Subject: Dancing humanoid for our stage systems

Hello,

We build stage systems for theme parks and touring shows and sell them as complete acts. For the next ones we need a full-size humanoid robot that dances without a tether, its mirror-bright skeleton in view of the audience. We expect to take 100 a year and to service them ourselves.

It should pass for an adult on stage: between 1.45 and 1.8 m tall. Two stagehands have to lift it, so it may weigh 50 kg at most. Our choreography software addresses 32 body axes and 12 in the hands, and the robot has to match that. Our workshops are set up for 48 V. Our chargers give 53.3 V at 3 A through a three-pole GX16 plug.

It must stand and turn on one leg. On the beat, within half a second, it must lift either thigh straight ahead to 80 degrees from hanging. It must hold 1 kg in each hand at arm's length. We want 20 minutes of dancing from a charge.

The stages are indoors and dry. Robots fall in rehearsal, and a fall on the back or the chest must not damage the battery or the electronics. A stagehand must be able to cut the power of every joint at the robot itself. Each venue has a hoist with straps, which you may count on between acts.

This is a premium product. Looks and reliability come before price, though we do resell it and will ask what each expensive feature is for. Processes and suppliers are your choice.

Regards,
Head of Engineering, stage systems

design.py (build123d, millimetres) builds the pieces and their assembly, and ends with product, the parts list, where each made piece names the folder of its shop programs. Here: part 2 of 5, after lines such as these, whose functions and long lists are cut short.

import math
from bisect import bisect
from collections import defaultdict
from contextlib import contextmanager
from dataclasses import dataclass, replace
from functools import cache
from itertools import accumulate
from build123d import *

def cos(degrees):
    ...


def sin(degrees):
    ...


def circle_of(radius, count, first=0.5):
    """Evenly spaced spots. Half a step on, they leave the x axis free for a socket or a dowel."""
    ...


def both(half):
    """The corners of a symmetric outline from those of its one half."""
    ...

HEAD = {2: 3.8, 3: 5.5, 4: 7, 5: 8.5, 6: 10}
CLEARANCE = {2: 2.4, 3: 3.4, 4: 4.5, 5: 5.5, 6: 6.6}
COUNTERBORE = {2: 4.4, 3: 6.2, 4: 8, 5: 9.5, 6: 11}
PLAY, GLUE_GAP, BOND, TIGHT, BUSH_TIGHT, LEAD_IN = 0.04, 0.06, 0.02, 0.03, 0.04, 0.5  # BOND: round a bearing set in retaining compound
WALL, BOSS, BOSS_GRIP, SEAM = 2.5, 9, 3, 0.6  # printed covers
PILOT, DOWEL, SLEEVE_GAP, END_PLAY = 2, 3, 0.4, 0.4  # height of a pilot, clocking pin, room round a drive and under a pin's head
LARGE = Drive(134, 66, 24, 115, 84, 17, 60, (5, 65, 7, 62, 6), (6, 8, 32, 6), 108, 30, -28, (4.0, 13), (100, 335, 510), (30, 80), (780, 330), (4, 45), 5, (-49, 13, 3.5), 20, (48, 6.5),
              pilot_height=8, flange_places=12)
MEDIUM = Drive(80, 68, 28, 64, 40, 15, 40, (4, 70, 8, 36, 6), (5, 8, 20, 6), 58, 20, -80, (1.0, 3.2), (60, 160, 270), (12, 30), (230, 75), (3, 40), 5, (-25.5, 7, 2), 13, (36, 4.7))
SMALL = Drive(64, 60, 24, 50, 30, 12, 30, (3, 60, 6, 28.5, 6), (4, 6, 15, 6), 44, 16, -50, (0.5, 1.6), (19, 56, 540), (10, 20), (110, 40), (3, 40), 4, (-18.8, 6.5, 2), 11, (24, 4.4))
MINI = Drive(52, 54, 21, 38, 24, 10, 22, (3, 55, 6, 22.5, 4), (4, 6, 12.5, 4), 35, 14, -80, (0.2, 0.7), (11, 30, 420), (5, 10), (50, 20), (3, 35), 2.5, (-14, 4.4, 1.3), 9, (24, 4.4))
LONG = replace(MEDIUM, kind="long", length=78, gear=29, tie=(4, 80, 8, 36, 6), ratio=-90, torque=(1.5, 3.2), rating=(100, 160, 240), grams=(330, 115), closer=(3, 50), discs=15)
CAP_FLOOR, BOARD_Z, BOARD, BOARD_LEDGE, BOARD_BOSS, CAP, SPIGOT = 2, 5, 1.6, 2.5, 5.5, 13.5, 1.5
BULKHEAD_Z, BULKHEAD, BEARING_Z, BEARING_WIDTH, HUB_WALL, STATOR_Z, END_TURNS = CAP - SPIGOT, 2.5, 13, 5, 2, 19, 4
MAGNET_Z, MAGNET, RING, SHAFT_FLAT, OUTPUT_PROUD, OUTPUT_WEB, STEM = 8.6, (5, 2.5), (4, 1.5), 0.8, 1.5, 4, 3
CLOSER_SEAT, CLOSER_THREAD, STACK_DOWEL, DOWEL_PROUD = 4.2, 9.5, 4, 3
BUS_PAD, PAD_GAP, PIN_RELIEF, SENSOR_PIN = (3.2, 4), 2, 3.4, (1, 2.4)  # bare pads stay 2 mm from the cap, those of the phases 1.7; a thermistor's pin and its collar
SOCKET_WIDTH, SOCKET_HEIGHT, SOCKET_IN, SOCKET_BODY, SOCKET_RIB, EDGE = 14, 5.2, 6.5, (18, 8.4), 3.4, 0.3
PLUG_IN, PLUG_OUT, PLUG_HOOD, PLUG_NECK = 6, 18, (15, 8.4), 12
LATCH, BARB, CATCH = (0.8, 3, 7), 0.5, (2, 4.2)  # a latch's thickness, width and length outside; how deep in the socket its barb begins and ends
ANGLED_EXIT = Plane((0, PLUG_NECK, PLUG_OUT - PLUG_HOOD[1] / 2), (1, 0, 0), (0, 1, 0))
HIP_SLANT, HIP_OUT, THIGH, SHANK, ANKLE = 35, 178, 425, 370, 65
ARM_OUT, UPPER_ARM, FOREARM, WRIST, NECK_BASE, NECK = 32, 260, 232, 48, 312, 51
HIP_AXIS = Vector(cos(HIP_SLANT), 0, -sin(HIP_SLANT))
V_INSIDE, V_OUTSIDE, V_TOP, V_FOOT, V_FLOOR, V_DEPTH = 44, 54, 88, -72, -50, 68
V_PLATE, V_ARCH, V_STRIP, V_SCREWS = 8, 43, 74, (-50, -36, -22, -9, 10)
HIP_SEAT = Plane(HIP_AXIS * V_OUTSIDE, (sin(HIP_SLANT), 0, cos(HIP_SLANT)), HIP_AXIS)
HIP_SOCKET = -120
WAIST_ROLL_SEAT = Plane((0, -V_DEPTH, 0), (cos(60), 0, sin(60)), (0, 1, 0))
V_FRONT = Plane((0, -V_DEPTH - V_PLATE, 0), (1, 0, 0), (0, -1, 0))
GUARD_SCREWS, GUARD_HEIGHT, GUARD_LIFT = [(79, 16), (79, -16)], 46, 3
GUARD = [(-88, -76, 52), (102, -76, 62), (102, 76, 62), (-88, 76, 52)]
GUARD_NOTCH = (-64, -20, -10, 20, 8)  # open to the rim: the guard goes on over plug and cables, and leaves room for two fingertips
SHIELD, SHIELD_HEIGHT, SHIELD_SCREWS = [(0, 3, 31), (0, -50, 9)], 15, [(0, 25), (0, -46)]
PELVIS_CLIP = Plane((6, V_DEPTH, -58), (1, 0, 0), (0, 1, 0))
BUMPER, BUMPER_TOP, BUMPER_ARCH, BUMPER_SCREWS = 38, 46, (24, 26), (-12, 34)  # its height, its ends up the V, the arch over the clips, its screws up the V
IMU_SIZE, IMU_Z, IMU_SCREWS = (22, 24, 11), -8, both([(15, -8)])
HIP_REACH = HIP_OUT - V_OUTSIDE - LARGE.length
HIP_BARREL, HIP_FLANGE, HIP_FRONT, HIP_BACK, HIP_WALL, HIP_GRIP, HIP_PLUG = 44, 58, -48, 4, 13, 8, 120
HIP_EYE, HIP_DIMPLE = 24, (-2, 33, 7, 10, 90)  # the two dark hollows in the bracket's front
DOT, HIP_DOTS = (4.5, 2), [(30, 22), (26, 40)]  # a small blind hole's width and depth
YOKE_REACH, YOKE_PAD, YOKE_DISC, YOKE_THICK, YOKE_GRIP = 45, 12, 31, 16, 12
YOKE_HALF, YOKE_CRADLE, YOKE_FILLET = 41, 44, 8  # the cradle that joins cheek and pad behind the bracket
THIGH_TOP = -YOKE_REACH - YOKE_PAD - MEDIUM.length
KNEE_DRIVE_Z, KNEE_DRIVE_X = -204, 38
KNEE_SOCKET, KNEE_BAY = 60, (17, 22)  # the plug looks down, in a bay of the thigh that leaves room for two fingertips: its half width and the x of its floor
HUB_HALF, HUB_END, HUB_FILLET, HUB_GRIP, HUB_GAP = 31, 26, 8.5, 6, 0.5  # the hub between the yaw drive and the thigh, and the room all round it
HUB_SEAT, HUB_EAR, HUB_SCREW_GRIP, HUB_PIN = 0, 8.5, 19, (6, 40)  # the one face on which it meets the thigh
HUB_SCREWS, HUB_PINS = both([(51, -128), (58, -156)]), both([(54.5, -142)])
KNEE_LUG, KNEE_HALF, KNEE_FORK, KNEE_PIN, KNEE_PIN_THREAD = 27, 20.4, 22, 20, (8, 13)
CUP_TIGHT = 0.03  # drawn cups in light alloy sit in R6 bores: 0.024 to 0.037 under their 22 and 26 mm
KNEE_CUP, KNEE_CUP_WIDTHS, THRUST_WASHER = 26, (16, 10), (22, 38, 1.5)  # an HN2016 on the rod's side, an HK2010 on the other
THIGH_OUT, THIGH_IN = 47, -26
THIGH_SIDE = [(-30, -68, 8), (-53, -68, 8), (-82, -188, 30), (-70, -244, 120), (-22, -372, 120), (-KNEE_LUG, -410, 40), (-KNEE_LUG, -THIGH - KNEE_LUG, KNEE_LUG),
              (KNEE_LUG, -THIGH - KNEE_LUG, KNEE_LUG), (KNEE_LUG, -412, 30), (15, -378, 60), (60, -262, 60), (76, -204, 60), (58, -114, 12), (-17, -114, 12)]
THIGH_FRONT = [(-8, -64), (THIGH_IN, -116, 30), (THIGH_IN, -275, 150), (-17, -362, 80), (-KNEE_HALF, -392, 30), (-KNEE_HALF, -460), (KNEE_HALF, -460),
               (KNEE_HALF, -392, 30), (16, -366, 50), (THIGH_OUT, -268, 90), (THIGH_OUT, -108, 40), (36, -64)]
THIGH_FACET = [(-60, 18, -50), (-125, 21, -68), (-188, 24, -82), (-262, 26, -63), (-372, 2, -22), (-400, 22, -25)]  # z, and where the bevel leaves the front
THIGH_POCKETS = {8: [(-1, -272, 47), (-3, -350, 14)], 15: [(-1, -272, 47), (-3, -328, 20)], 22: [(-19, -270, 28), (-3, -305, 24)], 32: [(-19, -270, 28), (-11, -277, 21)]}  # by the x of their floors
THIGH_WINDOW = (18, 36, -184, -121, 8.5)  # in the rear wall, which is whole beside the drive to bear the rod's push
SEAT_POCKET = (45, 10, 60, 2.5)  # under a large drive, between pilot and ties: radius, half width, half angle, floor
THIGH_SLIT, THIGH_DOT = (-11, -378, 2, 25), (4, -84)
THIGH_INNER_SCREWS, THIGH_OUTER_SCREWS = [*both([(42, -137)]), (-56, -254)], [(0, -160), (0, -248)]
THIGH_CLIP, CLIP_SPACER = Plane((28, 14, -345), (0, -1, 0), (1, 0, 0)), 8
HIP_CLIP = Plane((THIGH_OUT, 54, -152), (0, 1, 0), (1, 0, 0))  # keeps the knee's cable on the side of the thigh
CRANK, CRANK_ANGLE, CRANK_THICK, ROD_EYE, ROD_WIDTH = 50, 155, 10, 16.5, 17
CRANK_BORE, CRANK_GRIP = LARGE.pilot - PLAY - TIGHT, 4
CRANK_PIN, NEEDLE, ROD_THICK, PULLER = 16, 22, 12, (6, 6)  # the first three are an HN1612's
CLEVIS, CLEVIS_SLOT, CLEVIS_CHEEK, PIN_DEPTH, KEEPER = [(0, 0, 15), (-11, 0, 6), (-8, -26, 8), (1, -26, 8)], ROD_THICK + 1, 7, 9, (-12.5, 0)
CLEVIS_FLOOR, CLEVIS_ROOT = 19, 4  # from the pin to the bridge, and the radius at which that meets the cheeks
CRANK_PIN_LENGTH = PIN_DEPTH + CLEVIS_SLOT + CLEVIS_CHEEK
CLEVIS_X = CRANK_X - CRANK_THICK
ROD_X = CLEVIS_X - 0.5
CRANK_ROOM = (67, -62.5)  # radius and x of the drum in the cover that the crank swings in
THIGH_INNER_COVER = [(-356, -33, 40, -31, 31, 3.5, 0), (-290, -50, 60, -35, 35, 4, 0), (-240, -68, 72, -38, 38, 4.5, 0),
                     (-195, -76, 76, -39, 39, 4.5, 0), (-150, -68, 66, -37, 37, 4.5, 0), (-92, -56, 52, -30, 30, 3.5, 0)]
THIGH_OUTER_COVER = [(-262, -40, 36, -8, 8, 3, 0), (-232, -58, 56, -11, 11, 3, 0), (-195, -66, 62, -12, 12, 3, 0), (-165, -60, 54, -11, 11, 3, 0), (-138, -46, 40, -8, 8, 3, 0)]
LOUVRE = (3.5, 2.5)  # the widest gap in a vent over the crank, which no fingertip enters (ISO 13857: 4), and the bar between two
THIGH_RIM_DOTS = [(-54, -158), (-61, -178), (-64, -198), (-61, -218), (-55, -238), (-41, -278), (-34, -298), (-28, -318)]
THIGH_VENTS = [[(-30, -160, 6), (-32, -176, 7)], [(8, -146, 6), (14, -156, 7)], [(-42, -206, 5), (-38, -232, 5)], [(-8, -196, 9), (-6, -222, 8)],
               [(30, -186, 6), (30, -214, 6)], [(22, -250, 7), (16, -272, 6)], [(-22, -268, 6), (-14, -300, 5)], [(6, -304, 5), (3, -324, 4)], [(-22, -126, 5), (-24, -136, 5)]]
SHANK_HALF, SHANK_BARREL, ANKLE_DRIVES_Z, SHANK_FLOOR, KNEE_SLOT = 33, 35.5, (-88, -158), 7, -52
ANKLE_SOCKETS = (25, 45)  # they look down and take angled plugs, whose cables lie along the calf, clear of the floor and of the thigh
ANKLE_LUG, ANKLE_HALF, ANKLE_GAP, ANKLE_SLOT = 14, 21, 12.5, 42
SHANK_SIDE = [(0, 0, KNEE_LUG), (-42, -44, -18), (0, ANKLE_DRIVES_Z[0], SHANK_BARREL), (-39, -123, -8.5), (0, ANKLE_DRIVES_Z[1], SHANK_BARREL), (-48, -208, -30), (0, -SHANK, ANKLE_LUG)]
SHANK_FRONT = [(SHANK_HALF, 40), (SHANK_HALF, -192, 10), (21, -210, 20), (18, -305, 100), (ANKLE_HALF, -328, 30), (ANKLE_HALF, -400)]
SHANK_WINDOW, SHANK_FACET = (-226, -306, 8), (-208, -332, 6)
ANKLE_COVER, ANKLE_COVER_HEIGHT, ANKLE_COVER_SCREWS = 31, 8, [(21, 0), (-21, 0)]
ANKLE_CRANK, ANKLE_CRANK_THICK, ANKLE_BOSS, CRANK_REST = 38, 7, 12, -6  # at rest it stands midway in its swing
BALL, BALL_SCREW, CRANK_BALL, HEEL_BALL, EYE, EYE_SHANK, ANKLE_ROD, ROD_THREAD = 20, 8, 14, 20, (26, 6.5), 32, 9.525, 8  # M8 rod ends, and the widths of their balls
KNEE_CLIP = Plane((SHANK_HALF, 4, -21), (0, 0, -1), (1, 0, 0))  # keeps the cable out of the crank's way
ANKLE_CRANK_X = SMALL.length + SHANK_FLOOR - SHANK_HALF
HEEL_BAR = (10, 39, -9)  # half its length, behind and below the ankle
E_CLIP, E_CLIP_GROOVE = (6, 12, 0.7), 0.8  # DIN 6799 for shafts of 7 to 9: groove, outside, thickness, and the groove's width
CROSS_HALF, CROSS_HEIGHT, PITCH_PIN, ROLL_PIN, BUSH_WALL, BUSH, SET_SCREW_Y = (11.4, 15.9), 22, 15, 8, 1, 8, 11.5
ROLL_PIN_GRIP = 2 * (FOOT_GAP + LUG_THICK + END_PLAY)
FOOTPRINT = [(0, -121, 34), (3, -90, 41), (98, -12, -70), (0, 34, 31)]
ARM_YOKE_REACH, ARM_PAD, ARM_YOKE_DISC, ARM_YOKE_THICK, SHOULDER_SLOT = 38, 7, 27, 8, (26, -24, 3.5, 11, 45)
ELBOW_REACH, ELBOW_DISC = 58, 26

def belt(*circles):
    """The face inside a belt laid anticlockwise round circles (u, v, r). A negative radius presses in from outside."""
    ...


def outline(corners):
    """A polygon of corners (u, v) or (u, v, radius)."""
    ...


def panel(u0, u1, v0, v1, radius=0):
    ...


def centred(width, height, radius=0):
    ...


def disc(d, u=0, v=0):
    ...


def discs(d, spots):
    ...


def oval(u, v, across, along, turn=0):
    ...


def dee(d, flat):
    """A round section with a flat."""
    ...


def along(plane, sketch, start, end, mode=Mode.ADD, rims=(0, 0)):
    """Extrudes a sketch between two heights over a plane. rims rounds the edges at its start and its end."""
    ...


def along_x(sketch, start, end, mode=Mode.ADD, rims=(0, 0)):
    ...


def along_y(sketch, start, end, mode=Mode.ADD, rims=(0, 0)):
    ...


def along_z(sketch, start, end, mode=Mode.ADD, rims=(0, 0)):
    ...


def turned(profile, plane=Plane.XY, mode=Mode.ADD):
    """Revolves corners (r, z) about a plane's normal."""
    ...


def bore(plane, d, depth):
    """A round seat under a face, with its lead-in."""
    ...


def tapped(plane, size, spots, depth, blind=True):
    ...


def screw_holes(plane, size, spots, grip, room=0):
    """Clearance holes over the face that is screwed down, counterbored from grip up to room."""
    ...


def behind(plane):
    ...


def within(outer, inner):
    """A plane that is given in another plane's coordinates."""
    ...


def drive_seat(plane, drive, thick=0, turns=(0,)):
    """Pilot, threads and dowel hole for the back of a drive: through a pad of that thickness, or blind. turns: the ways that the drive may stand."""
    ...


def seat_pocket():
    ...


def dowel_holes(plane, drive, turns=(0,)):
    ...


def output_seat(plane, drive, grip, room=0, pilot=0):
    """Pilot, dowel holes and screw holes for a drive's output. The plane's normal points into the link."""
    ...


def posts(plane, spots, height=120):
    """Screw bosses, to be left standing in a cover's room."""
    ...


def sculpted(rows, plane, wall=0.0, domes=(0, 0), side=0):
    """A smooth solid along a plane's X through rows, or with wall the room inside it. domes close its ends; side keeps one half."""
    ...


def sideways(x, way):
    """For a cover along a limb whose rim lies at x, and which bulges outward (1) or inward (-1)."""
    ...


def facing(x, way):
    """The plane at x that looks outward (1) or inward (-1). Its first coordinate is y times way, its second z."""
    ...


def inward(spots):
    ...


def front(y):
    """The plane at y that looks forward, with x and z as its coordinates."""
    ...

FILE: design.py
def back(y):
    return Plane((0, y, 0), (-1, 0, 0), (0, 1, 0))


def cap_profile(drive):
    pilot, r, room = (drive.rear_pilot - PLAY) / 2, drive.d / 2, drive.motor / 2
    return [(0, -PILOT), (pilot - LEAD_IN, -PILOT), (pilot, LEAD_IN - PILOT), (pilot, 0), (r - LEAD_IN, 0), (r, LEAD_IN), (r, CAP),
            (room + 0.3, CAP), (room, CAP - 0.3), (room, BOARD_Z), (room - 8, BOARD_Z), (room - 8, CAP_FLOOR), (0, CAP_FLOOR)]


def housing_profile(drive):
    seat, r, room, spigot = (drive.bearing + BOND) / 2, drive.d / 2, drive.motor / 2, (drive.motor - PLAY) / 2
    hub = BEARING_Z + BEARING_WIDTH
    return [(seat - 1.2, BULKHEAD_Z), (spigot - 0.3, BULKHEAD_Z), (spigot, BULKHEAD_Z + 0.3), (spigot, CAP), (r, CAP), (r, drive.nose - LEAD_IN), (r - LEAD_IN, drive.nose),
            (room + 0.3, drive.nose), (room, drive.nose - 0.3), (room, STATOR_Z), (room - 1.5, STATOR_Z), (room - 1.5, hub),
            (seat + 0.3, hub), (seat, hub - 0.3), (seat, BEARING_Z), (seat - 1.2, BEARING_Z)]


def shaft_profile(drive):
    r, hole, end, shoulder = (drive.shaft - BOND) / 2, drive.shaft / 2 - 2, drive.shaft_end, BEARING_Z + BEARING_WIDTH
    return [(hole, MAGNET_Z), (r - LEAD_IN, MAGNET_Z), (r, MAGNET_Z + LEAD_IN), (r, shoulder), (r + 1.2, shoulder), (r + 1.2, STATOR_Z), (r, STATOR_Z),
            (r, end - LEAD_IN), (r - LEAD_IN, end), (hole, end)]


def stator_pins(drive):
    """Spots, diameter and collar of the phases' pins, and of the thermistor's."""
    return [(drive.phase_pins, drive.phase[2], drive.phase[2] + 2)] + [(drive.sensor_pins, *SENSOR_PIN)] * bool(drive.sensor_pins)


def make_drive_cap(drive):
    """The board lies on two bosses and a ledge, which is cut away under the bare pads of bus and phases. Two grooves in the notch hold the socket."""
    r, corner, boss = drive.motor / 2 - BOARD_LEDGE, 1.7, BOARD_BOSS / 2
    u = boss + corner + 0.1
    v = math.sqrt((r - corner) ** 2 - u ** 2)
    half = [(0, 0, r), (u, v, corner), (*drive.board_screws[0], -boss), (-u, v, corner)]
    notch = SOCKET_BODY[0] / 2 + 0.1
    reach, side = (middle + size / 2 + PAD_GAP for middle, size in zip(drive.socket_pins[1], BUS_PAD))
    with BuildPart() as cap:
        turned(cap_profile(drive))
        along_z(belt(*half, *((-x, -y, radius) for x, y, radius in half)), CAP_FLOOR, CAP, Mode.SUBTRACT)
        for relief in (panel(0, reach, -side, side, PAD_GAP), drive.pin_row(PIN_RELIEF)):
            along_z(relief, CAP_FLOOR, CAP, Mode.SUBTRACT)
        along_z(discs(drive.hollow[1], drive.hollows), CAP_FLOOR, CAP, Mode.SUBTRACT)
        screw_holes(Plane.XY, drive.tie[0], drive.ties, CAP)
        screw_holes(behind(Plane.XY.offset(CAP)), drive.closer[0], drive.closers, CAP - CLOSER_SEAT, CAP)
        along_z(disc(STACK_DOWEL + BOND, *drive.dowel), 0, CAP, Mode.SUBTRACT)
        tapped(Plane.XY.offset(BOARD_Z), 2, drive.board_screws, BOARD_Z, blind=False)
        along_z(panel(drive.motor / 2 - 4, drive.d, -notch, notch), BOARD_Z, CAP, Mode.SUBTRACT)
        along_z(discs(SOCKET_RIB + 0.2, drive.socket_ribs), BOARD_Z, CAP, Mode.SUBTRACT)
    return cap.part


def make_drive_housing(drive):
    with BuildPart() as housing:
        turned(housing_profile(drive))
        along_z(disc(drive.motor - 3) - disc(drive.bearing + 2 * HUB_WALL), BULKHEAD_Z + BULKHEAD, STATOR_Z, Mode.SUBTRACT)  # room for the stator's end turns
        along_z(discs(CLEARANCE[drive.tie[0]] + 0.2, drive.ties), 0, drive.nose, Mode.SUBTRACT)
        along_z(discs(CLEARANCE[drive.closer[0]] + 0.4, drive.closers), 0, drive.nose, Mode.SUBTRACT)
        along_z(disc(STACK_DOWEL + BOND, *drive.dowel), 0, drive.nose, Mode.SUBTRACT)
        along_z(discs(drive.hollow[1], drive.hollows), 0, drive.nose, Mode.SUBTRACT)
        for spots, _, collar in stator_pins(drive):
            along_z(discs(collar + 0.2, spots), 0, STATOR_Z, Mode.SUBTRACT)
    return housing.part


def make_motor_shaft(drive):
    """Of steel that isn't magnetic, for the output's magnet lies in its mouth."""
    with BuildPart() as shaft:
        turned(shaft_profile(drive))
        along_z(panel(drive.shaft / 2 - SHAFT_FLAT, drive.shaft, -drive.shaft, drive.shaft), drive.nose + 2, drive.length, Mode.SUBTRACT)
    return shaft.part


def make_driver_board(drive):
    with BuildPart() as board:
        along_z(disc(drive.board), 0, BOARD)
        along_z(discs(2.2, drive.board_screws + drive.socket_pins), 0, BOARD, Mode.SUBTRACT)
        for spots, pin, _ in stator_pins(drive):
            along_z(discs(pin + 0.2, spots), 0, BOARD, Mode.SUBTRACT)
    return board.part


def make_ring(inside, outside, start, end, edge=EDGE):
    r0, r1 = inside / 2, outside / 2
    corners = [(r0 + edge, start), (r1 - edge, start), (r1, start + edge), (r1, end - edge), (r1 - edge, end), (r0 + edge, end), (r0, end - edge), (r0, start + edge)]
    with BuildPart() as ring:
        turned(corners[::1 if edge else 2])
    return ring.part


def make_stator(drive):
    """Potted. Its leads end in pins, whose insulating collars pass the housing's wall and clock it."""
    hole, r, turns, top = drive.rotor / 2 + 0.6, (drive.motor - GLUE_GAP) / 2, drive.motor / 2 - 2, drive.nose - 2
    with BuildPart() as stator:
        turned([(hole, STATOR_Z - END_TURNS), (turns, STATOR_Z - END_TURNS), (turns, STATOR_Z), (r - EDGE, STATOR_Z), (r, STATOR_Z + EDGE), (r, top - 2), (turns, top), (hole, top)])
        for spots, pin, collar in stator_pins(drive):
            along_z(discs(collar, spots), BULKHEAD_Z, STATOR_Z - END_TURNS)
            along_z(discs(pin, spots), BOARD_Z + BOARD + 0.8, BULKHEAD_Z)
    return stator.part


def make_phase_socket(drive):
    """Spring contacts with funnels; they take the stator's pins as the cap goes on along the dowel."""
    top = BULKHEAD_Z - 0.3
    with BuildPart() as socket:
        along_z(drive.pin_row(drive.phase[2] / 2 + 1), BOARD_Z + BOARD, top)
        for spots, pin, _ in stator_pins(drive):
            for spot in spots:
                bore(Plane((*spot, top)), pin, top - BOARD_Z - BOARD - 0.4)
    return socket.part


def make_rotor(drive):
    """Magnets and their iron on a web. Its hub spaces the front bearing from the shaft's collar."""
    hole, r, hub, top = (drive.shaft + GLUE_GAP) / 2, drive.rotor / 2, drive.shaft / 2 + 1.2, drive.front_bearing
    rim, web = round(0.83 * r), STATOR_Z + 2
    return make_turned([(hole, STATOR_Z + EDGE), (hole + EDGE, STATOR_Z), (r, STATOR_Z), (r, top - 0.6), (rim, top - 0.6), (rim, web), (hub, web), (hub, top), (hole, top)])


def make_encoder_ring(drive):
    """It has as many poles as the rotor, so it gives the commutation angle, and no field on the axis."""
    hole, r, hub, top = (drive.shaft + GLUE_GAP / 2) / 2, drive.track + RING[0] / 2, drive.shaft / 2 + 1.2, MAGNET_Z + RING[1]
    return make_turned([(hole, MAGNET_Z), (r, MAGNET_Z), (r, top), (hub, top + 1), (hub, BEARING_Z), (hole, BEARING_Z)])


def race(drive, gap):
    """The crossed-roller race between a reducer's case and its output, as corners from back to front. It lies behind the ties' heads, in a whole ring."""
    r, half, z = drive.output / 2 + gap, drive.race_half, (drive.race_seat + drive.tie_seat) / 2
    return [(r, z - half), (r + half, z), (r, z + half)]


def closer_depth(drive):
    return min(CLOSER_THREAD, drive.race_seat - drive.nose)


def make_reducer_case(drive):
    """Of light alloy. It holds the ring of pins; its back wall keeps the grease in and seats the rotor's front bearing."""
    r, spigot, inside = drive.d / 2, (drive.motor - PLAY) / 2, drive.output / 2 + 0.1
    seat, nose, hub, flange = (drive.bearing + BOND) / 2, drive.nose, drive.front_bearing, behind(Plane.XY.offset(drive.nose))
    with BuildPart() as case:
        turned([(seat, hub), (seat + HUB_WALL, hub), (seat + HUB_WALL, nose - SPIGOT), (spigot, nose - SPIGOT), (spigot, nose), (r, nose), (r, drive.race_seat),
                (inside, drive.race_seat), (inside, nose + 1.5), (seat - 1.2, nose + 1.5), (seat - 1.2, hub + BEARING_WIDTH), (seat, hub + BEARING_WIDTH)])
        screw_holes(Plane.XY, drive.tie[0], drive.ties, drive.race_seat)
        tapped(flange, drive.closer[0], drive.closers, closer_depth(drive), blind=False)
        along(flange, disc(STACK_DOWEL - BOND, *drive.dowel), 0, nose + DOWEL_PROUD - drive.dowel_length, Mode.SUBTRACT)
    return case.part


def make_reducer_race(drive):
    """The output bearing's hardened outer ring, which the ties clamp to the case."""
    r, inside = drive.d / 2, drive.output / 2 + 0.1
    with BuildPart() as ring:
        turned([(inside, drive.race_seat), (r, drive.race_seat), (r, drive.tie_seat), (inside, drive.tie_seat), *race(drive, 0.1)[::-1]])
        screw_holes(Plane.XY, drive.tie[0], drive.ties, drive.tie_seat)
        if closer_depth(drive) < CLOSER_THREAD:
            screw_holes(Plane.XY, drive.closer[0], drive.closers, drive.nose + CLOSER_THREAD)
    return ring.part


def make_reducer_cover(drive):
    """The dark band at the output's end: the carrier of the lip seal, notched for the ties' heads."""
    r, inside, face, head = drive.d / 2, drive.output / 2 + 0.1, drive.length - OUTPUT_PROUD, HEAD[drive.tie[0]] / 2 + 0.4
    with BuildPart() as ring:
        turned([(inside, drive.tie_seat), (r, drive.tie_seat), (r, face - 1), (r - 1, face), (inside, face)])
        along_z(Sketch([belt((u, v, head), (2 * u, 2 * v, head)) for u, v in drive.ties]), drive.tie_seat, drive.length, Mode.SUBTRACT)
    return ring.part


def make_reducer_output(drive):
    """Of steel, with the bearing's inner race. The large one is hollowed on both sides of the ring that holds its threads."""
    r, pilot, top, roof, web = drive.output / 2, (drive.pilot - PLAY) / 2, drive.length, drive.shaft_end + 2, drive.length - OUTPUT_WEB
    (size, depth, circle, _), tip, skirt = drive.bolt, drive.length + drive.pilot_height, drive.shaft_end + 1 - drive.discs / 2
    hollows = [(STEM, roof), (STEM, web), (circle - size, web), (circle - size, roof), (circle + size, roof), (circle + size, web), (r - 2, web)]
    with BuildPart() as output:
        turned([(r - 2, skirt), (r, skirt), *race(drive, 0), (r, top), (pilot, top), (pilot, tip - LEAD_IN), (pilot - LEAD_IN, tip),
                (0, tip), (0, roof + 4), (STEM / 2, roof + 4), (STEM / 2, roof), *(hollows if drive is LARGE else [(r - 2, roof)])])
        tapped(Plane.XY.offset(top), size, drive.flange, depth + 1, blind=False)
        along_z(disc(DOWEL, circle, 0), top, top + PILOT)
    return output.part


def make_reducer_input(drive):
    """The eccentric with its two pierced discs."""
    r = drive.output / 2 - 2.1
    with BuildPart() as wheel:
        along_z(disc(2 * r) - discs(round(0.42 * r), circle_of(round(0.66 * r), 8)), drive.nose + 2, drive.shaft_end + 1)
        along_z(dee(drive.shaft + GLUE_GAP, SHAFT_FLAT), drive.nose, drive.length, Mode.SUBTRACT)
    return wheel.part


def make_encoder_stem(drive):
    top, r, magnet, back = drive.shaft_end + 6, (STEM - PLAY) / 2, MAGNET[0] / 2, MAGNET_Z + MAGNET[1]
    return make_turned([(0, MAGNET_Z), (magnet, MAGNET_Z), (magnet, back), (r, back), (r, top), (0, top)])


def plug_section(less):
    """Keyed by two bevelled corners."""
    u, v = SOCKET_WIDTH / 2 - less, SOCKET_HEIGHT / 2 - less
    return outline(both([(u, -v), (u, v - 1), (u - 1, v)]))


def plug_plane(drive):
    return Plane((drive.mouth, 0, BOARD_Z + BOARD + SOCKET_HEIGHT / 2), (0, 1, 0), (1, 0, 0))


def make_bus_socket(drive):
    """Soldered through the board. Its ribbed body is shut in between cap and housing, which take the cables' pull."""
    mouth, latch = plug_plane(drive), PLUG_HOOD[0] / 2 + 0.1
    with BuildPart() as socket:
        along(mouth, plug_section(0), 0, drive.board / 2 - SOCKET_IN - drive.mouth)
        along(mouth, centred(*SOCKET_BODY), 0, drive.motor / 2 + 0.1 - drive.mouth)
        along_z(discs(SOCKET_RIB, drive.socket_ribs), BOARD_Z, BOARD_Z + SOCKET_BODY[1])
        along(mouth, plug_section(0.8), 0, -PLUG_IN - 0.2, Mode.SUBTRACT)
        along(mouth, centred(2 * latch, LATCH[1] + 0.2), 0, -CATCH[1] - 0.2, Mode.SUBTRACT)
        along(mouth, centred(2 * (latch + BARB), LATCH[1] + 0.2), -CATCH[0], -CATCH[1] - 0.2, Mode.SUBTRACT)
    return socket.part


def make_bus_plug(angled=False):
    """Moulded over the splice of two cables of the chain, the one that comes and the one that goes on. A squeeze at its sides frees both latches."""
    side, (thick, wide, long) = PLUG_HOOD[0] / 2, LATCH
    latch = [(side - thick, long), (side - thick, -CATCH[1]), (side - 0.2, -CATCH[1]), (side + BARB, -CATCH[0] - 0.4), (side + BARB, -CATCH[0]), (side, -CATCH[0]), (side, long)]
    with BuildPart() as plug:
        along_z(plug_section(0.85), -PLUG_IN, 0)
        along_z(centred(PLUG_HOOD[0] - 2 * (thick + BARB), PLUG_HOOD[1], 1), 0, long)
        along_z(centred(*PLUG_HOOD, 2), long, PLUG_OUT)
        along_y(Sketch([outline([(k * u, v) for u, v in latch]) for k in (1, -1)]), -wide / 2, wide / 2)
        if angled:
            along(ANGLED_EXIT, centred(*PLUG_HOOD, 2), 0, -PLUG_NECK)
    return plug.part


# ======== Pelvis
def on_v(out, up, *radius):
    """A corner of the pelvis, so far out along the hip's axis and so far up its slope."""
    return (out * cos(HIP_SLANT) + up * sin(HIP_SLANT), up * cos(HIP_SLANT) - out * sin(HIP_SLANT), *radius)


V_SCREW_SPOTS = both([on_v((V_INSIDE + V_OUTSIDE) / 2, up) for up in V_SCREWS])
BUMPER_SPOTS = both([on_v((V_INSIDE + V_OUTSIDE) / 2, up) for up in BUMPER_SCREWS])
HIP_SEATS = [HIP_SEAT, Plane(HIP_SEAT.origin.rotate(Axis.Z, 180), HIP_SEAT.x_dir.rotate(Axis.Z, 180), HIP_AXIS.rotate(Axis.Z, 180))]


def make_pelvis():
    floor = ((V_INSIDE + V_FLOOR * sin(HIP_SLANT)) / cos(HIP_SLANT), V_FLOOR, 9)
    with BuildPart() as pelvis:
        along_y(outline(both([on_v(V_OUTSIDE, V_FOOT), on_v(V_OUTSIDE, V_TOP), on_v(V_INSIDE, V_TOP), floor])), -V_DEPTH, V_DEPTH)
        for seat in HIP_SEATS:
            along(seat, panel(0, 100, -80, 80) - panel(-50, V_TOP, -V_DEPTH, V_DEPTH, 36), 1, V_INSIDE - V_OUTSIDE - 1, Mode.SUBTRACT)
            bore(seat, LARGE.rear_pilot, V_OUTSIDE - V_INSIDE + 4)
            tapped(seat, 5, [t for t in LARGE.ties if t[0] > -1], V_OUTSIDE - V_INSIDE, blind=False)
            tapped(seat, 5, [t for t in LARGE.ties if t[0] < -1], LARGE.tie[2] + 1.5)
            along(seat, seat_pocket(), 0, V_INSIDE - V_OUTSIDE + SEAT_POCKET[3], Mode.SUBTRACT)
            dowel_holes(seat, LARGE, (HIP_SOCKET, -HIP_SOCKET))
            tapped(seat, 3, GUARD_SCREWS, V_OUTSIDE - V_INSIDE, blind=False)
        tapped(front(-V_DEPTH), 4, V_SCREW_SPOTS, 8)
        tapped(back(V_DEPTH), 3, both([(PELVIS_CLIP.origin.X, PELVIS_CLIP.origin.Z)]), 6)
        tapped(back(V_DEPTH), 4, BUMPER_SPOTS, 9)
    return pelvis.part


def make_pelvis_bumper():
    """It stands on the V's rear edge. On its back the robot lies on it and on the roll bars, and the hips' plugs, clips and cables stay off the floor"""
    outside, inside, (half, high) = V_OUTSIDE + 2, V_INSIDE - 2, BUMPER_ARCH
    corners = [(0, -outside / sin(HIP_SLANT), 14), on_v(outside, BUMPER_TOP, 5), on_v(inside, BUMPER_TOP, 5), (0, -inside / sin(HIP_SLANT), 20)]
    with BuildPart() as bumper:
        along_z(outline(both(corners)), 0, BUMPER, rims=(0, 3))
        along_y(panel(-half, half, -high, high, 10), -100, 0, Mode.SUBTRACT)
        screw_holes(Plane.XY, 4, BUMPER_SPOTS, 4, BUMPER)
    return bumper.part


def make_pelvis_plate():
    """The V and the arch at the front, which carry the waist."""
    strip = [(0, on_v(V_OUTSIDE + 2, V_FOOT - 8)[1], 6), on_v(V_OUTSIDE + 2, V_STRIP, 3), on_v(V_INSIDE - 2, V_STRIP, 3), on_v(V_INSIDE - 2, 22, 3.4)]
    with BuildPart() as plate:
        along_y(outline(both(strip + [(V_ARCH - 4, V_ARCH, V_ARCH - 6)])), -V_DEPTH - V_PLATE, -V_DEPTH, rims=(1.5, 0))
        bore(WAIST_ROLL_SEAT, MEDIUM.rear_pilot, PILOT + 0.5)
        tapped(WAIST_ROLL_SEAT, 4, MEDIUM.ties, V_PLATE, blind=False)
        dowel_holes(WAIST_ROLL_SEAT, MEDIUM)
        screw_holes(front(-V_DEPTH), 4, V_SCREW_SPOTS, 4, V_PLATE)
        tapped(V_FRONT, 3, SHIELD_SCREWS, V_PLATE, blind=False)
        tapped(V_FRONT, 2, IMU_SCREWS, V_PLATE, blind=False)
    return plate.part


def make_pelvis_shield():
    with BuildPart() as shield:
        along_z(belt(*SHIELD), 0, SHIELD_HEIGHT, rims=(0, 7))
        room = along_z(belt(*((u, v, r - WALL) for u, v, r in SHIELD)), 0, SHIELD_HEIGHT - WALL, Mode.PRIVATE, rims=(0, 7 - WALL))
        add(room - posts(Plane.XY, SHIELD_SCREWS), mode=Mode.SUBTRACT)
        along_z(belt((0, 6, 7), (0, -15, 12)), 2, SHIELD_HEIGHT, Mode.SUBTRACT)
        along_x(panel(-4, 4, -1, 5, 2), -40, 40, Mode.SUBTRACT)
        screw_holes(Plane.XY, 3, SHIELD_SCREWS, BOSS_GRIP, SHIELD_HEIGHT)
    return shield.part


def make_hip_guard():
    """The dark band round a hip's drive, with its ear. z runs along the drive, x up the V."""
    middle, left, right = (GUARD_LIFT + GUARD_HEIGHT) / 2, GUARD[0][0], GUARD[1][0]
    with BuildPart() as guard:
        along_z(outline(GUARD), GUARD_LIFT, GUARD_HEIGHT, rims=(0, 7))
        along_y(outline([(left - 5, -20), (right, -20), (right, GUARD_HEIGHT + 1, 20), (left - 5, GUARD_HEIGHT + 1)]), -90, 90, Mode.INTERSECT)
        room = along_z(outline([(u - math.copysign(3, u), v - math.copysign(3, v), r - 3) for u, v, r in GUARD]), 0, GUARD_HEIGHT - 3, Mode.PRIVATE, rims=(0, 5))
        add(room & along_y(outline([(left, -20), (right - 4, -20), (right - 4, GUARD_HEIGHT - 2.5, 17), (left, GUARD_HEIGHT - 2.5)]), -90, 90, Mode.PRIVATE), mode=Mode.SUBTRACT)
        add(posts(Plane.XY, GUARD_SCREWS, GUARD_HEIGHT - 2))
        along_z(disc(LARGE.d + 1), 0, GUARD_HEIGHT, Mode.SUBTRACT)
        for way in (1, -1):
            for window in (oval(68, middle, 11, 15, 90), oval(8, middle, 11, 20, 90), panel(*GUARD_NOTCH), disc(8, -50, 32), disc(5, -26, 30), disc(6, 38, middle)):
                along_y(window, way * 30, way * 90, Mode.SUBTRACT)
        centre_line = lambda z: -(V_OUTSIDE + z) * cos(HIP_SLANT) / sin(HIP_SLANT) + 1
        along_y(outline([(centre_line(0), 0), (centre_line(30), 30), (-140, 0)]), -90, 90, Mode.SUBTRACT)
        screw_holes(Plane.XY, 3, GUARD_SCREWS, BOSS_GRIP, GUARD_HEIGHT + 1)
    return guard.part


# ======== Hip. A bracket's z points at the drive that turns it
HIP_ROLL_SEAT = Plane((0, -MEDIUM.length / 2, 0), (sin(HIP_PLUG), 0, cos(HIP_PLUG)), (0, 1, 0))
HIP_FACE = Plane((0, 0, HIP_REACH), (1, 0, 0), (0, 0, -1))


def make_hip_bracket():
    """It flares on top; its underside is straight, so that the yoke passes as the leg swings inward."""
    flange, seat_y = HIP_REACH - 8, HIP_ROLL_SEAT.origin.Y
    with BuildPart() as bracket:
        along_y(belt((0, 0, HIP_BARREL), (HIP_FLANGE - 9, flange, 9), (HIP_FLANGE - 9, 80, 9), (9 - HIP_BARREL, 80, 9)), HIP_FRONT, HIP_FLANGE, rims=(13, 0))
        along_z(disc(2 * HIP_FLANGE + 0.5), -50, HIP_REACH, Mode.INTERSECT)
        along_x(outline([(HIP_BACK, -50), (HIP_BACK, HIP_REACH - HIP_WALL, 9), (44, HIP_REACH - HIP_WALL), (44, 70), (70, 70), (70, -50)]), -70, 70, Mode.SUBTRACT)
        along_y(disc(MEDIUM.d + 2 * SLEEVE_GAP), seat_y, 70, Mode.SUBTRACT)
        along_x(panel(seat_y + 1, seat_y + 17, -37, -1, 5), 12, 70, Mode.SUBTRACT)  # window for the plug and two fingertips
        along_z(disc(18, 0, -LARGE.bolt[2]), -HIP_BARREL, 7 - HIP_BARREL, Mode.SUBTRACT)  # lets the counterbore reach
        along_y(disc(HIP_EYE), HIP_FRONT, seat_y, Mode.SUBTRACT)
        along_y(oval(*HIP_DIMPLE), HIP_FRONT, HIP_FRONT + 4, Mode.SUBTRACT)
        along_y(discs(DOT[0], HIP_DOTS), HIP_FRONT, HIP_FRONT + DOT[1], Mode.SUBTRACT)
        bore(HIP_ROLL_SEAT, MEDIUM.rear_pilot, PILOT + 1)
        tapped(HIP_ROLL_SEAT, 4, MEDIUM.ties, seat_y - HIP_FRONT, blind=False)
        along(HIP_ROLL_SEAT, discs(CLEARANCE[4], MEDIUM.ties), -MEDIUM.tie[2] - 0.5, HIP_FRONT, Mode.SUBTRACT)  # the tap starts on a flat
        dowel_holes(HIP_ROLL_SEAT, MEDIUM)
        output_seat(HIP_FACE, LARGE, HIP_GRIP, HIP_REACH + HIP_BARREL)
    return bracket.part


def yoke_planes(turned_by, reach, pad, out=0):
    """A yoke's two faces: on the drive that turns it, and for the drive that hangs under it. The long drive stands out at the back"""
    cheek = HIP_ROLL_SEAT.origin.Y + LONG.length if turned_by is LONG else turned_by.length / 2
    return Plane((0, cheek, 0), (0, 0, -1), (0, 1, 0)), Plane((out, 0, -reach - pad), (0, 1, 0), (0, 0, -1))


def make_yoke(turned_by, carries, reach, pad, disc_r, thick, out=0, turns=(0,), slot=None):
    """An angle from one drive's output to the back of the next, square to it."""
    face, seat = yoke_planes(turned_by, reach, pad, out)
    inside, r = face.origin.Y, carries.d / 2 + 1
    with BuildPart() as yoke:
        corners = [(out - r + 4, -reach - 2, 5), (out - r + 4, -reach - 20, 5), (out + r - 4, -reach - 20, 5), (out + r - 4, -reach - 2, 5)]
        along_y(belt((0, 0, disc_r), *corners[bool(out):]), -r - 1, inside + thick, rims=(0, 3))
        heel = min(r - 10, disc_r - 4) if not out else r - 4
        along_z(belt((out, 0, r), (out + heel, inside + thick - 4, 5), (min(out - heel, 5 - disc_r), inside + thick - 4, 5)), -reach - pad, disc_r, Mode.INTERSECT)
        along_x(panel(-60, inside, -reach, 60), -90, 90, Mode.SUBTRACT)
        output_seat(face, turned_by, 4, thick, thick)
        drive_seat(seat, carries, pad, turns)
        if slot:
            along_y(oval(*slot), inside, inside + thick, Mode.SUBTRACT)
    return yoke.part


SHOULDER_YOKE = (SMALL, MINI, ARM_YOKE_REACH, ARM_PAD, ARM_YOKE_DISC, ARM_YOKE_THICK, ARM_OUT)
ELBOW_YOKE = (MINI, MINI, ELBOW_REACH, ARM_PAD, ELBOW_DISC, ARM_YOKE_THICK)


def make_cradle_yoke(turned_by):
    """In hips and waist: a thick cheek and pad, joined by a cradle whose sides rise as two gussets round the drive's nose."""
    face, seat = yoke_planes(turned_by, YOKE_REACH, YOKE_PAD)
    inside, outside, bottom = face.origin.Y, face.origin.Y + YOKE_THICK, seat.origin.Z
    with BuildPart() as yoke:
        along_y(belt((0, 0, YOKE_DISC), (20 - YOKE_HALF, -22, 20), (20 - YOKE_HALF, -90, 20), (YOKE_HALF - 20, -90, 20), (YOKE_HALF - 20, -22, 20)), -50, outside, rims=(0, 4))
        along_z(belt((0, 0, YOKE_HALF), (0, 90, YOKE_HALF)), bottom, YOKE_DISC, Mode.INTERSECT)
        along_y(belt((0, 0, YOKE_CRADLE), (0, 60, YOKE_CRADLE)), -60, inside, Mode.SUBTRACT, rims=(0, YOKE_FILLET))
        along_x(outline([(-60, -YOKE_REACH), (HIP_BACK + 3, -YOKE_REACH, 10), (HIP_BACK + 17, -14), (HIP_BACK + 17, 60), (-60, 60)]), -60, 60, Mode.SUBTRACT)
        output_seat(face, turned_by, YOKE_GRIP, YOKE_THICK, YOKE_THICK)
        bore(seat, MEDIUM.rear_pilot, PILOT + 0.5)
        tapped(seat, 4, [t for t in MEDIUM.ties if t[0] < 1], YOKE_PAD + 1, blind=False)
        tapped(seat, 4, [t for t in MEDIUM.ties if t[0] > 1], MEDIUM.tie[2] + 1)
        dowel_holes(seat, MEDIUM)
    return yoke.part


# ======== Thigh and knee
THIGH_FACE = Plane((0, 0, THIGH_TOP), (1, 0, 0), (0, 0, -1))
KNEE_SEAT = Plane((KNEE_DRIVE_X, 0, KNEE_DRIVE_Z), (0, cos(KNEE_SOCKET), -sin(KNEE_SOCKET)), (-1, 0, 0))
LEVER = (CRANK * sin(CRANK_ANGLE), CRANK * cos(CRANK_ANGLE))
KNEE_ROD = THIGH + KNEE_DRIVE_Z


def hub_flange(more=0):
    """Two ears, and between them a dip under the yaw drive."""
    half = [(*HUB_SCREWS[1], HUB_EAR + more), (*HUB_SCREWS[0], HUB_EAR + more), (HUB_HALF + 6, THIGH_TOP + 6, more - 6)]
    return belt(*half, *((-u, v, r) for u, v, r in half[::-1]))


def make_thigh_hub():
    """It is screwed to the yaw drive while a driver can get at it. The thigh comes on from the side against its flange: four screws clamp it there, two spring pins lock it"""
    seat, root = facing(HUB_SEAT, -1), HUB_HALF + HUB_FILLET + 1
    body = both([(root, HUB_SEAT - 1), (root, HUB_SEAT), (HUB_HALF, HUB_SEAT, HUB_FILLET), (HUB_HALF, HUB_END, 16)])
    with BuildPart() as hub:
        along_x(hub_flange(), THIGH_IN, HUB_SEAT)
        along_z(outline([(v, u, *r) for u, v, *r in body]), THIGH_TOP, KNEE_DRIVE_Z)
        along_x(disc(LARGE.d + 2, 0, KNEE_DRIVE_Z), THIGH_IN, HUB_END, Mode.SUBTRACT)
        output_seat(THIGH_FACE, MEDIUM, HUB_GRIP, 25, 25)
        screw_holes(seat, 6, HUB_SCREWS, HUB_SCREW_GRIP, HUB_SEAT - THIGH_IN)
        along_x(discs(HUB_PIN[0], HUB_PINS), THIGH_IN, HUB_SEAT, Mode.SUBTRACT)
        tapped(facing(THIGH_IN, -1), 3, THIGH_INNER_SCREWS[:2], 6)
    return hub.part


def make_thigh():
    room, beside = LARGE.d / 2 + 1, HUB_HALF + HUB_FILLET + HUB_GAP
    with BuildPart() as thigh:
        along_x(outline(THIGH_SIDE), THIGH_IN, THIGH_OUT)
        along_y(outline(THIGH_FRONT), -90, 90, Mode.INTERSECT)
        add(Solid.make_loft([Plane.XY.offset(z) * outline([(x, y - 8), (x + 52, y - 8), (x + 52, y + 44)]).outer_wire() for z, x, y in THIGH_FACET]), mode=Mode.SUBTRACT)
        along_z(belt((0, 0, MEDIUM.d / 2 + 2), (-50, 0, MEDIUM.d / 2 + 2)), THIGH_TOP - 0.5, 0, Mode.SUBTRACT)
        along_x(disc(2 * room, 0, KNEE_DRIVE_Z), THIGH_IN, KNEE_DRIVE_X, Mode.SUBTRACT)
        along(KNEE_SEAT, panel(LARGE.mouth - 1, 140, -KNEE_BAY[0], KNEE_BAY[0], 8.5), KNEE_DRIVE_X - KNEE_BAY[1], KNEE_DRIVE_X - THIGH_OUT, Mode.SUBTRACT)
        along_x(hub_flange(HUB_GAP) + panel(0, 90, HUB_SCREWS[1][1] - HUB_EAR - HUB_GAP, -100), THIGH_IN, HUB_SEAT, Mode.SUBTRACT)
        along_x(panel(-beside, beside, KNEE_DRIVE_Z, THIGH_TOP + 6, 8.5), THIGH_IN, THIGH_WINDOW[1], Mode.SUBTRACT)
        along_y(panel(*THIGH_WINDOW), HUB_HALF - 6, 90, Mode.SUBTRACT)
        for turn in (0, 180):
            along_x(Pos(0, KNEE_DRIVE_Z) * Rot(0, 0, turn) * seat_pocket(), KNEE_DRIVE_X, THIGH_OUT - SEAT_POCKET[3], Mode.SUBTRACT)
        for floor, pocket in THIGH_POCKETS.items():
            along_x(belt(*pocket), THIGH_IN, floor, Mode.SUBTRACT)
        along_y(oval(*THIGH_SLIT), -60, -21, Mode.SUBTRACT)
        along_y(disc(DOT[0], *THIGH_DOT), -90, 0, Mode.SUBTRACT)
        tapped(facing(HUB_SEAT, -1), 6, HUB_SCREWS, 13)
        along(facing(HUB_SEAT, 1), discs(HUB_PIN[0], HUB_PINS), 0, THIGH_IN + HUB_PIN[1] + 1 - HUB_SEAT, Mode.SUBTRACT)
        drive_seat(KNEE_SEAT, LARGE, THIGH_OUT - KNEE_DRIVE_X)
        bore(Plane((-KNEE_HALF, 0, -THIGH), z_dir=(-1, 0, 0)), KNEE_PIN - TIGHT, 2 * KNEE_HALF)
        along(THIGH_CLIP, disc(COUNTERBORE[4]), 0, -CLIP_SPACER, Mode.SUBTRACT)
        for clip in (HIP_CLIP, THIGH_CLIP.offset(-CLIP_SPACER)):
            tapped(clip, 3, [(0, 0)], 6)
        tapped(facing(THIGH_IN, -1), 3, inward(THIGH_INNER_SCREWS[2:]), 6)
        tapped(facing(THIGH_OUT, 1), 3, THIGH_OUTER_SCREWS, THIGH_OUT - KNEE_DRIVE_X, blind=False)
    return thigh.part


def make_thigh_inner_cover():
    form, (reach, roof) = dict(rows=THIGH_INNER_COVER, domes=(32, 28), **sideways(THIGH_IN, -1)), CRANK_ROOM
    with BuildPart() as cover:
        add(sculpted(**form))
        along_x(crank_sweep(reach + 2), THIGH_IN - 6, roof - 3, rims=(0, 7))
        add(sculpted(wall=WALL, **form) - posts(facing(THIGH_IN + 2, -1), inward(THIGH_INNER_SCREWS)), mode=Mode.SUBTRACT)
        along_x(crank_sweep(reach), THIGH_IN, roof, Mode.SUBTRACT, rims=(0, 5))
        along_x(Sketch([*(gap for vent in THIGH_VENTS for gap in louvres(belt(*vent))), *discs(LOUVRE[0], THIGH_RIM_DOTS).faces()]), THIGH_IN - 15, THIGH_IN - 50, Mode.SUBTRACT)
        along_x(panel(LEVER[0] - ROD_EYE - 1, CRANK + ROD_WIDTH / 2 + 4, -400, KNEE_DRIVE_Z - 20), THIGH_IN, ROD_X - ROD_THICK - 1.5, Mode.SUBTRACT)
        along_z(disc(MEDIUM.d + 5), THIGH_TOP - 1, 0, Mode.SUBTRACT)
        screw_holes(facing(THIGH_IN, -1), 3, inward(THIGH_INNER_SCREWS), BOSS_GRIP, 50)
    return cover.part


def louvres(vent):
    """The gaps that level bars leave of a vent."""
    room, (gap, bar) = vent.bounding_box(), LOUVRE
    low, span = room.min.Y + EDGE, room.size.Y - 2 * EDGE + bar
    count = math.ceil(span / (gap + bar))
    return [(vent & panel(room.min.X - 1, room.max.X + 1, low + span * k / count, low + span * (k + 1) / count - bar)).face() for k in range(count)]


def crank_sweep(reach):
    """The rear of a circle about the knee's drive."""
    return (disc(2 * reach, 0, KNEE_DRIVE_Z) & panel(-20, 90, -300, -100)).face()

def make_thigh_outer_cover():
    form = dict(rows=THIGH_OUTER_COVER, domes=(20, 18), **sideways(THIGH_OUT, 1))
    with BuildPart() as cover:
        add(sculpted(**form))
        add(sculpted(wall=2, **form) - posts(facing(THIGH_OUT - 2, 1), THIGH_OUTER_SCREWS), mode=Mode.SUBTRACT)
        along_x(Sketch([oval(y, KNEE_DRIVE_Z + 2, 5, length) for y, length in ((-36, 18), (-13, 26), (11, 26), (33, 16))]), THIGH_OUT, THIGH_OUT + 20, Mode.SUBTRACT)
        screw_holes(facing(THIGH_OUT, 1), 3, THIGH_OUTER_SCREWS, BOSS_GRIP, 20)
    return cover.part


def clevis(plane, way):
    """An outer cheek on a bridge, which lies to one side of the pin. The pin is pressed through both cheeks onto a shoulder, and a screw's washer keeps it in."""
    circles, top = [(u, way * v, r) for u, v, r in CLEVIS][::way], plane.offset(CLEVIS_SLOT + CLEVIS_CHEEK)
    along(plane, belt(*circles), -PIN_DEPTH, CLEVIS_SLOT + CLEVIS_CHEEK, rims=(0, 1.5))
    along(within(plane, Plane.YZ), panel(-way * CLEVIS_FLOOR, way * 25, 0, CLEVIS_SLOT, CLEVIS_ROOT), -20, 20, Mode.SUBTRACT)
    bore(top, CRANK_PIN - TIGHT, CRANK_PIN_LENGTH)
    tapped(top, 4, [KEEPER], CLEVIS_CHEEK, blind=False)


def make_knee_crank():
    """z points away from the drive, x at the pin. Eleven screws carry the torque; the rod's push, 16 kN at the ends of travel, goes into the pilot that the crank is pressed on"""
    with BuildPart() as crank:
        along_z(belt((0, 0, LARGE.bolt[2] + 9), *((CRANK + u, v, r) for u, v, r in (CLEVIS[-1], CLEVIS[0]))), 0, CRANK_THICK)
        clevis(Plane((CRANK, 0, CRANK_THICK)), 1)
        along_z(disc(CRANK_PIN - 4, CRANK, 0), 0, CRANK_THICK, Mode.SUBTRACT)
        bore(behind(Plane.XY), CRANK_BORE, CRANK_THICK)
        along_z(disc(DOWEL + 0.1, LARGE.bolt[2], 0), 0, PILOT + 0.5, Mode.SUBTRACT)
        screw_holes(Plane.XY, LARGE.bolt[0], LARGE.flange, CRANK_GRIP, CRANK_THICK)
    return crank.part


def make_knee_rod():
    blend, neck = 30, 27
    waist = ROD_WIDTH / 2 + blend
    with BuildPart() as rod:
        along_z(belt((0, 0, ROD_EYE), (neck, -waist, -blend), (KNEE_ROD - neck, -waist, -blend), (KNEE_ROD, 0, ROD_EYE), (KNEE_ROD - neck, waist, -blend), (neck, waist, -blend)), 0, ROD_THICK)
        along_z(belt((30, 0, 5), (KNEE_ROD - 30, 0, 5)), ROD_THICK - 2, ROD_THICK, Mode.SUBTRACT)
        for x in (0, KNEE_ROD):
            bore(Plane((x, 0, ROD_THICK)), NEEDLE - CUP_TIGHT, ROD_THICK)
    return rod.part


def crank_pin_profile(stock=0):
    r = CRANK_PIN / 2 + stock
    return [(0, -CRANK_PIN_LENGTH), (r - LEAD_IN, -CRANK_PIN_LENGTH), (r, 1 - CRANK_PIN_LENGTH), (r, -LEAD_IN), (r - LEAD_IN, 0), (0, 0)]


def pin_profile(d, length, head, head_height):
    """A pin whose head lies on z = 0."""
    r = d / 2
    return [(0, -length), (r - 0.6, -length), (r, 1.5 - length), (r, 0), (head / 2, 0), (head / 2, head_height - LEAD_IN), (head / 2 - LEAD_IN, head_height), (0, head_height)]


def knee_pin_profile(stock=0):
    return pin_profile(KNEE_PIN + 2 * stock, SHANK_HALF - CLEVIS_X + 2 * END_PLAY, KNEE_PIN + 3, 2.5)


PITCH_PIN_PROFILE = [(r, z + ANKLE_HALF + END_PLAY) for r, z in pin_profile(PITCH_PIN - PLAY, 2 * ANKLE_HALF + END_PLAY, PITCH_PIN + 4, 2.5)]


def roll_pin_profile(groove=True):
    """Its head lies before the foot's front lug, its clip behind the rear one"""
    r, root, grip, slot = (ROLL_PIN - PLAY) / 2, E_CLIP[0] / 2, ROLL_PIN_GRIP, E_CLIP_GROOVE
    corners = pin_profile(2 * r, grip + 3.5, ROLL_PIN + 4, 2)
    return corners[:3] + [(r, -grip - slot), (root, -grip - slot), (root, -grip), (r, -grip)] * groove + corners[3:]


def make_turned(profile):
    with BuildPart() as piece:
        turned(profile)
    return piece.part


def make_crank_pin():
    """The thread in its end takes a puller."""
    with BuildPart() as pin:
        turned(crank_pin_profile())
        tapped(Plane.XY, PULLER[0], [(0, 0)], PULLER[1])
    return pin.part


def make_knee_pin():
    """Pressed into the thigh; the needles in the shank's cheeks run on its ends."""
    with BuildPart() as pin:
        turned(knee_pin_profile())
        tapped(behind(Plane.XY.offset(knee_pin_profile()[0][1])), KNEE_PIN_THREAD[0], [(0, 0)], KNEE_PIN_THREAD[1])
    return pin.part


# ======== Shank, ankle and foot
ANKLE_SEATS = [Plane((way * (SHANK_FLOOR - SHANK_HALF), 0, z), (0, cos(down), -sin(down)), (way, 0, 0)) for way, z, down in zip((1, -1), ANKLE_DRIVES_Z, ANKLE_SOCKETS)]
ANKLE_COVER_AT = Plane((-SHANK_HALF, 0, ANKLE_DRIVES_Z[0]), (0, 1, 0), (-1, 0, 0))
BALL_X = ANKLE_CRANK_X + ANKLE_BOSS + CRANK_BALL / 2
HEEL_BALLS = [Vector(way * (HEEL_BAR[0] + HEEL_BALL / 2), *HEEL_BAR[1:]) for way in (1, -1)]
ANKLE_RODS = [round((Vector(way * BALL_X, ANKLE_CRANK * cos(CRANK_REST), z + SHANK + ANKLE_CRANK * sin(CRANK_REST)) - ball).length)
              for way, z, ball in zip((1, -1), ANKLE_DRIVES_Z, HEEL_BALLS)]


def fork(half, root, tip):
    """The gap of a fork, with a lead-in at its tips."""
    way = math.copysign(1, tip - root)
    return outline(both([(half, root, 8), (half, tip - 3 * way), (half + 2, tip + 3 * way)]))


def make_shank():
    top, bottom, depth = SHANK_FACET
    with BuildPart() as shank:
        along_x(belt(*SHANK_SIDE, *((-u, v, r) for u, v, r in SHANK_SIDE[-2:0:-1])), -SHANK_HALF, SHANK_HALF)
        along_y(outline(both(SHANK_FRONT)), -50, 50, Mode.INTERSECT)
        along_x(belt((0, -6, 16), (14, -80, 14), (*LEVER, CLEVIS[0][2])), -KNEE_FORK, -SHANK_HALF)
        along_x(belt((0, 0, 20), *((LEVER[0] + v, LEVER[1] - u, r) for u, v, r in (CLEVIS[-1], CLEVIS[0]))), -KNEE_FORK, CLEVIS_X)
        clevis(Plane((CLEVIS_X, *LEVER), (0, 0, -1), (-1, 0, 0)), -1)
        along_y(fork(KNEE_FORK, KNEE_SLOT, KNEE_LUG), -50, 50, Mode.SUBTRACT)
        along_y(fork(ANKLE_GAP, ANKLE_SLOT - SHANK, -SHANK - ANKLE_LUG), -50, 50, Mode.SUBTRACT)
        for angle in (45, 135, 225, 315):
            corner = Plane((0, 0, 0), (cos(angle), sin(angle), 0), (sin(angle), -cos(angle), 0))
            along(corner, outline([(36, top + 12), (27.5 - depth, top - 14, 30), (23 - depth, bottom + 22, 30), (31, bottom - 6)]), -14, 14, Mode.SUBTRACT)
        along_x(belt((0, SHANK_WINDOW[0], SHANK_WINDOW[2]), (0, SHANK_WINDOW[1], 5)), -30, 30, Mode.SUBTRACT)
        for seat in ANKLE_SEATS:
            along(seat, disc(SMALL.d + 2 * SLEEVE_GAP), 0, SMALL.length, Mode.SUBTRACT)
            drive_seat(seat, SMALL, SHANK_FLOOR)
            x, _, z = seat.from_local_coords(plug_plane(SMALL).origin)
            along_y(panel(x - 8, x + 8, z - 16, z + 16, 5), 6, 45, Mode.SUBTRACT)  # window for the plug and two fingertips
        for way, cheek in ((-1, -CLEVIS_X), (1, SHANK_HALF)):
            bore(facing(way * cheek, way), KNEE_CUP - CUP_TIGHT, cheek)
            bore(Plane((way * ANKLE_HALF, 0, -SHANK), z_dir=(way, 0, 0)), PITCH_PIN + 2 * BUSH_WALL, ANKLE_HALF)
        tapped(KNEE_CLIP, 3, [(0, 0)], 6)
        tapped(ANKLE_COVER_AT, 3, ANKLE_COVER_SCREWS, SHANK_FLOOR, blind=False)
    return shank.part


def make_ankle_drive_cover():
    with BuildPart() as cover:
        turned([(12, 0), (ANKLE_COVER, 0), (ANKLE_COVER, ANKLE_COVER_HEIGHT, 5), (16, ANKLE_COVER_HEIGHT, 2), (12, 3)])
        screw_holes(Plane.XY, 3, ANKLE_COVER_SCREWS, BOSS_GRIP, ANKLE_COVER_HEIGHT)
    return cover.part


def make_ankle_crank():
    with BuildPart() as crank:
        along_z(belt((0, 0, SMALL.output / 2), (ANKLE_CRANK, 0, 9)), 0, ANKLE_CRANK_THICK)
        output_seat(Plane.XY, SMALL, 4, ANKLE_CRANK_THICK, ANKLE_CRANK_THICK)
        along_z(disc(16, ANKLE_CRANK, 0), 0, ANKLE_BOSS)
        tapped(Plane.XY.offset(ANKLE_BOSS), BALL_SCREW, [(ANKLE_CRANK, 0)], ANKLE_BOSS, blind=False)
    return crank.part


def ankle_rod_profile(centres):
    """The rod's two threads reach 10 into the rod ends."""
    end, r = centres / 2 - EYE_SHANK + 10, ROD_THREAD / 2
    half = [(0, end), (r - 0.9, end), (r, end - 0.9), (r, end - 17), (ANKLE_ROD / 2, end - 18)]
    return [(u, -z) for u, z in half] + half[::-1]


def make_ankle_rod(centres):
    return make_turned(ankle_rod_profile(centres))


def make_ankle_cross():
    """A block on the pitch pin; the roll pin goes through both and locks them, and a set screw keeps it from turning"""
    with BuildPart() as cross:
        along_x(panel(-CROSS_HALF[1], CROSS_HALF[1], -CROSS_HEIGHT / 2, CROSS_HEIGHT / 2, 2), -CROSS_HALF[0], CROSS_HALF[0])
        bore(Plane((CROSS_HALF[0], 0, 0), z_dir=(1, 0, 0)), PITCH_PIN, 2 * CROSS_HALF[0])
        bore(front(-CROSS_HALF[1]), ROLL_PIN, 2 * CROSS_HALF[1])
        tapped(Plane.XY.offset(CROSS_HEIGHT / 2), 4, [(0, SET_SCREW_Y)], CROSS_HEIGHT / 2, blind=False)
    return cross.part


def make_ankle_pin():
    """Its head sets the depth of the cross hole, and the slot in the head shows which way it points."""
    top = PITCH_PIN_PROFILE[-1][1]
    with BuildPart() as pin:
        turned(PITCH_PIN_PROFILE)
        along_x(disc(ROLL_PIN + 0.1), -PITCH_PIN, PITCH_PIN, Mode.SUBTRACT)
        along_x(panel(-1.7, 1.7, top - 1.5, top), -PITCH_PIN, PITCH_PIN, Mode.SUBTRACT)
    return pin.part


def footprint(less=0):
    half = [(u, v, r - less) for u, v, r in FOOTPRINT]
    return belt(*half, *((-u, v, r) for u, v, r in half[-2:0:-1]))
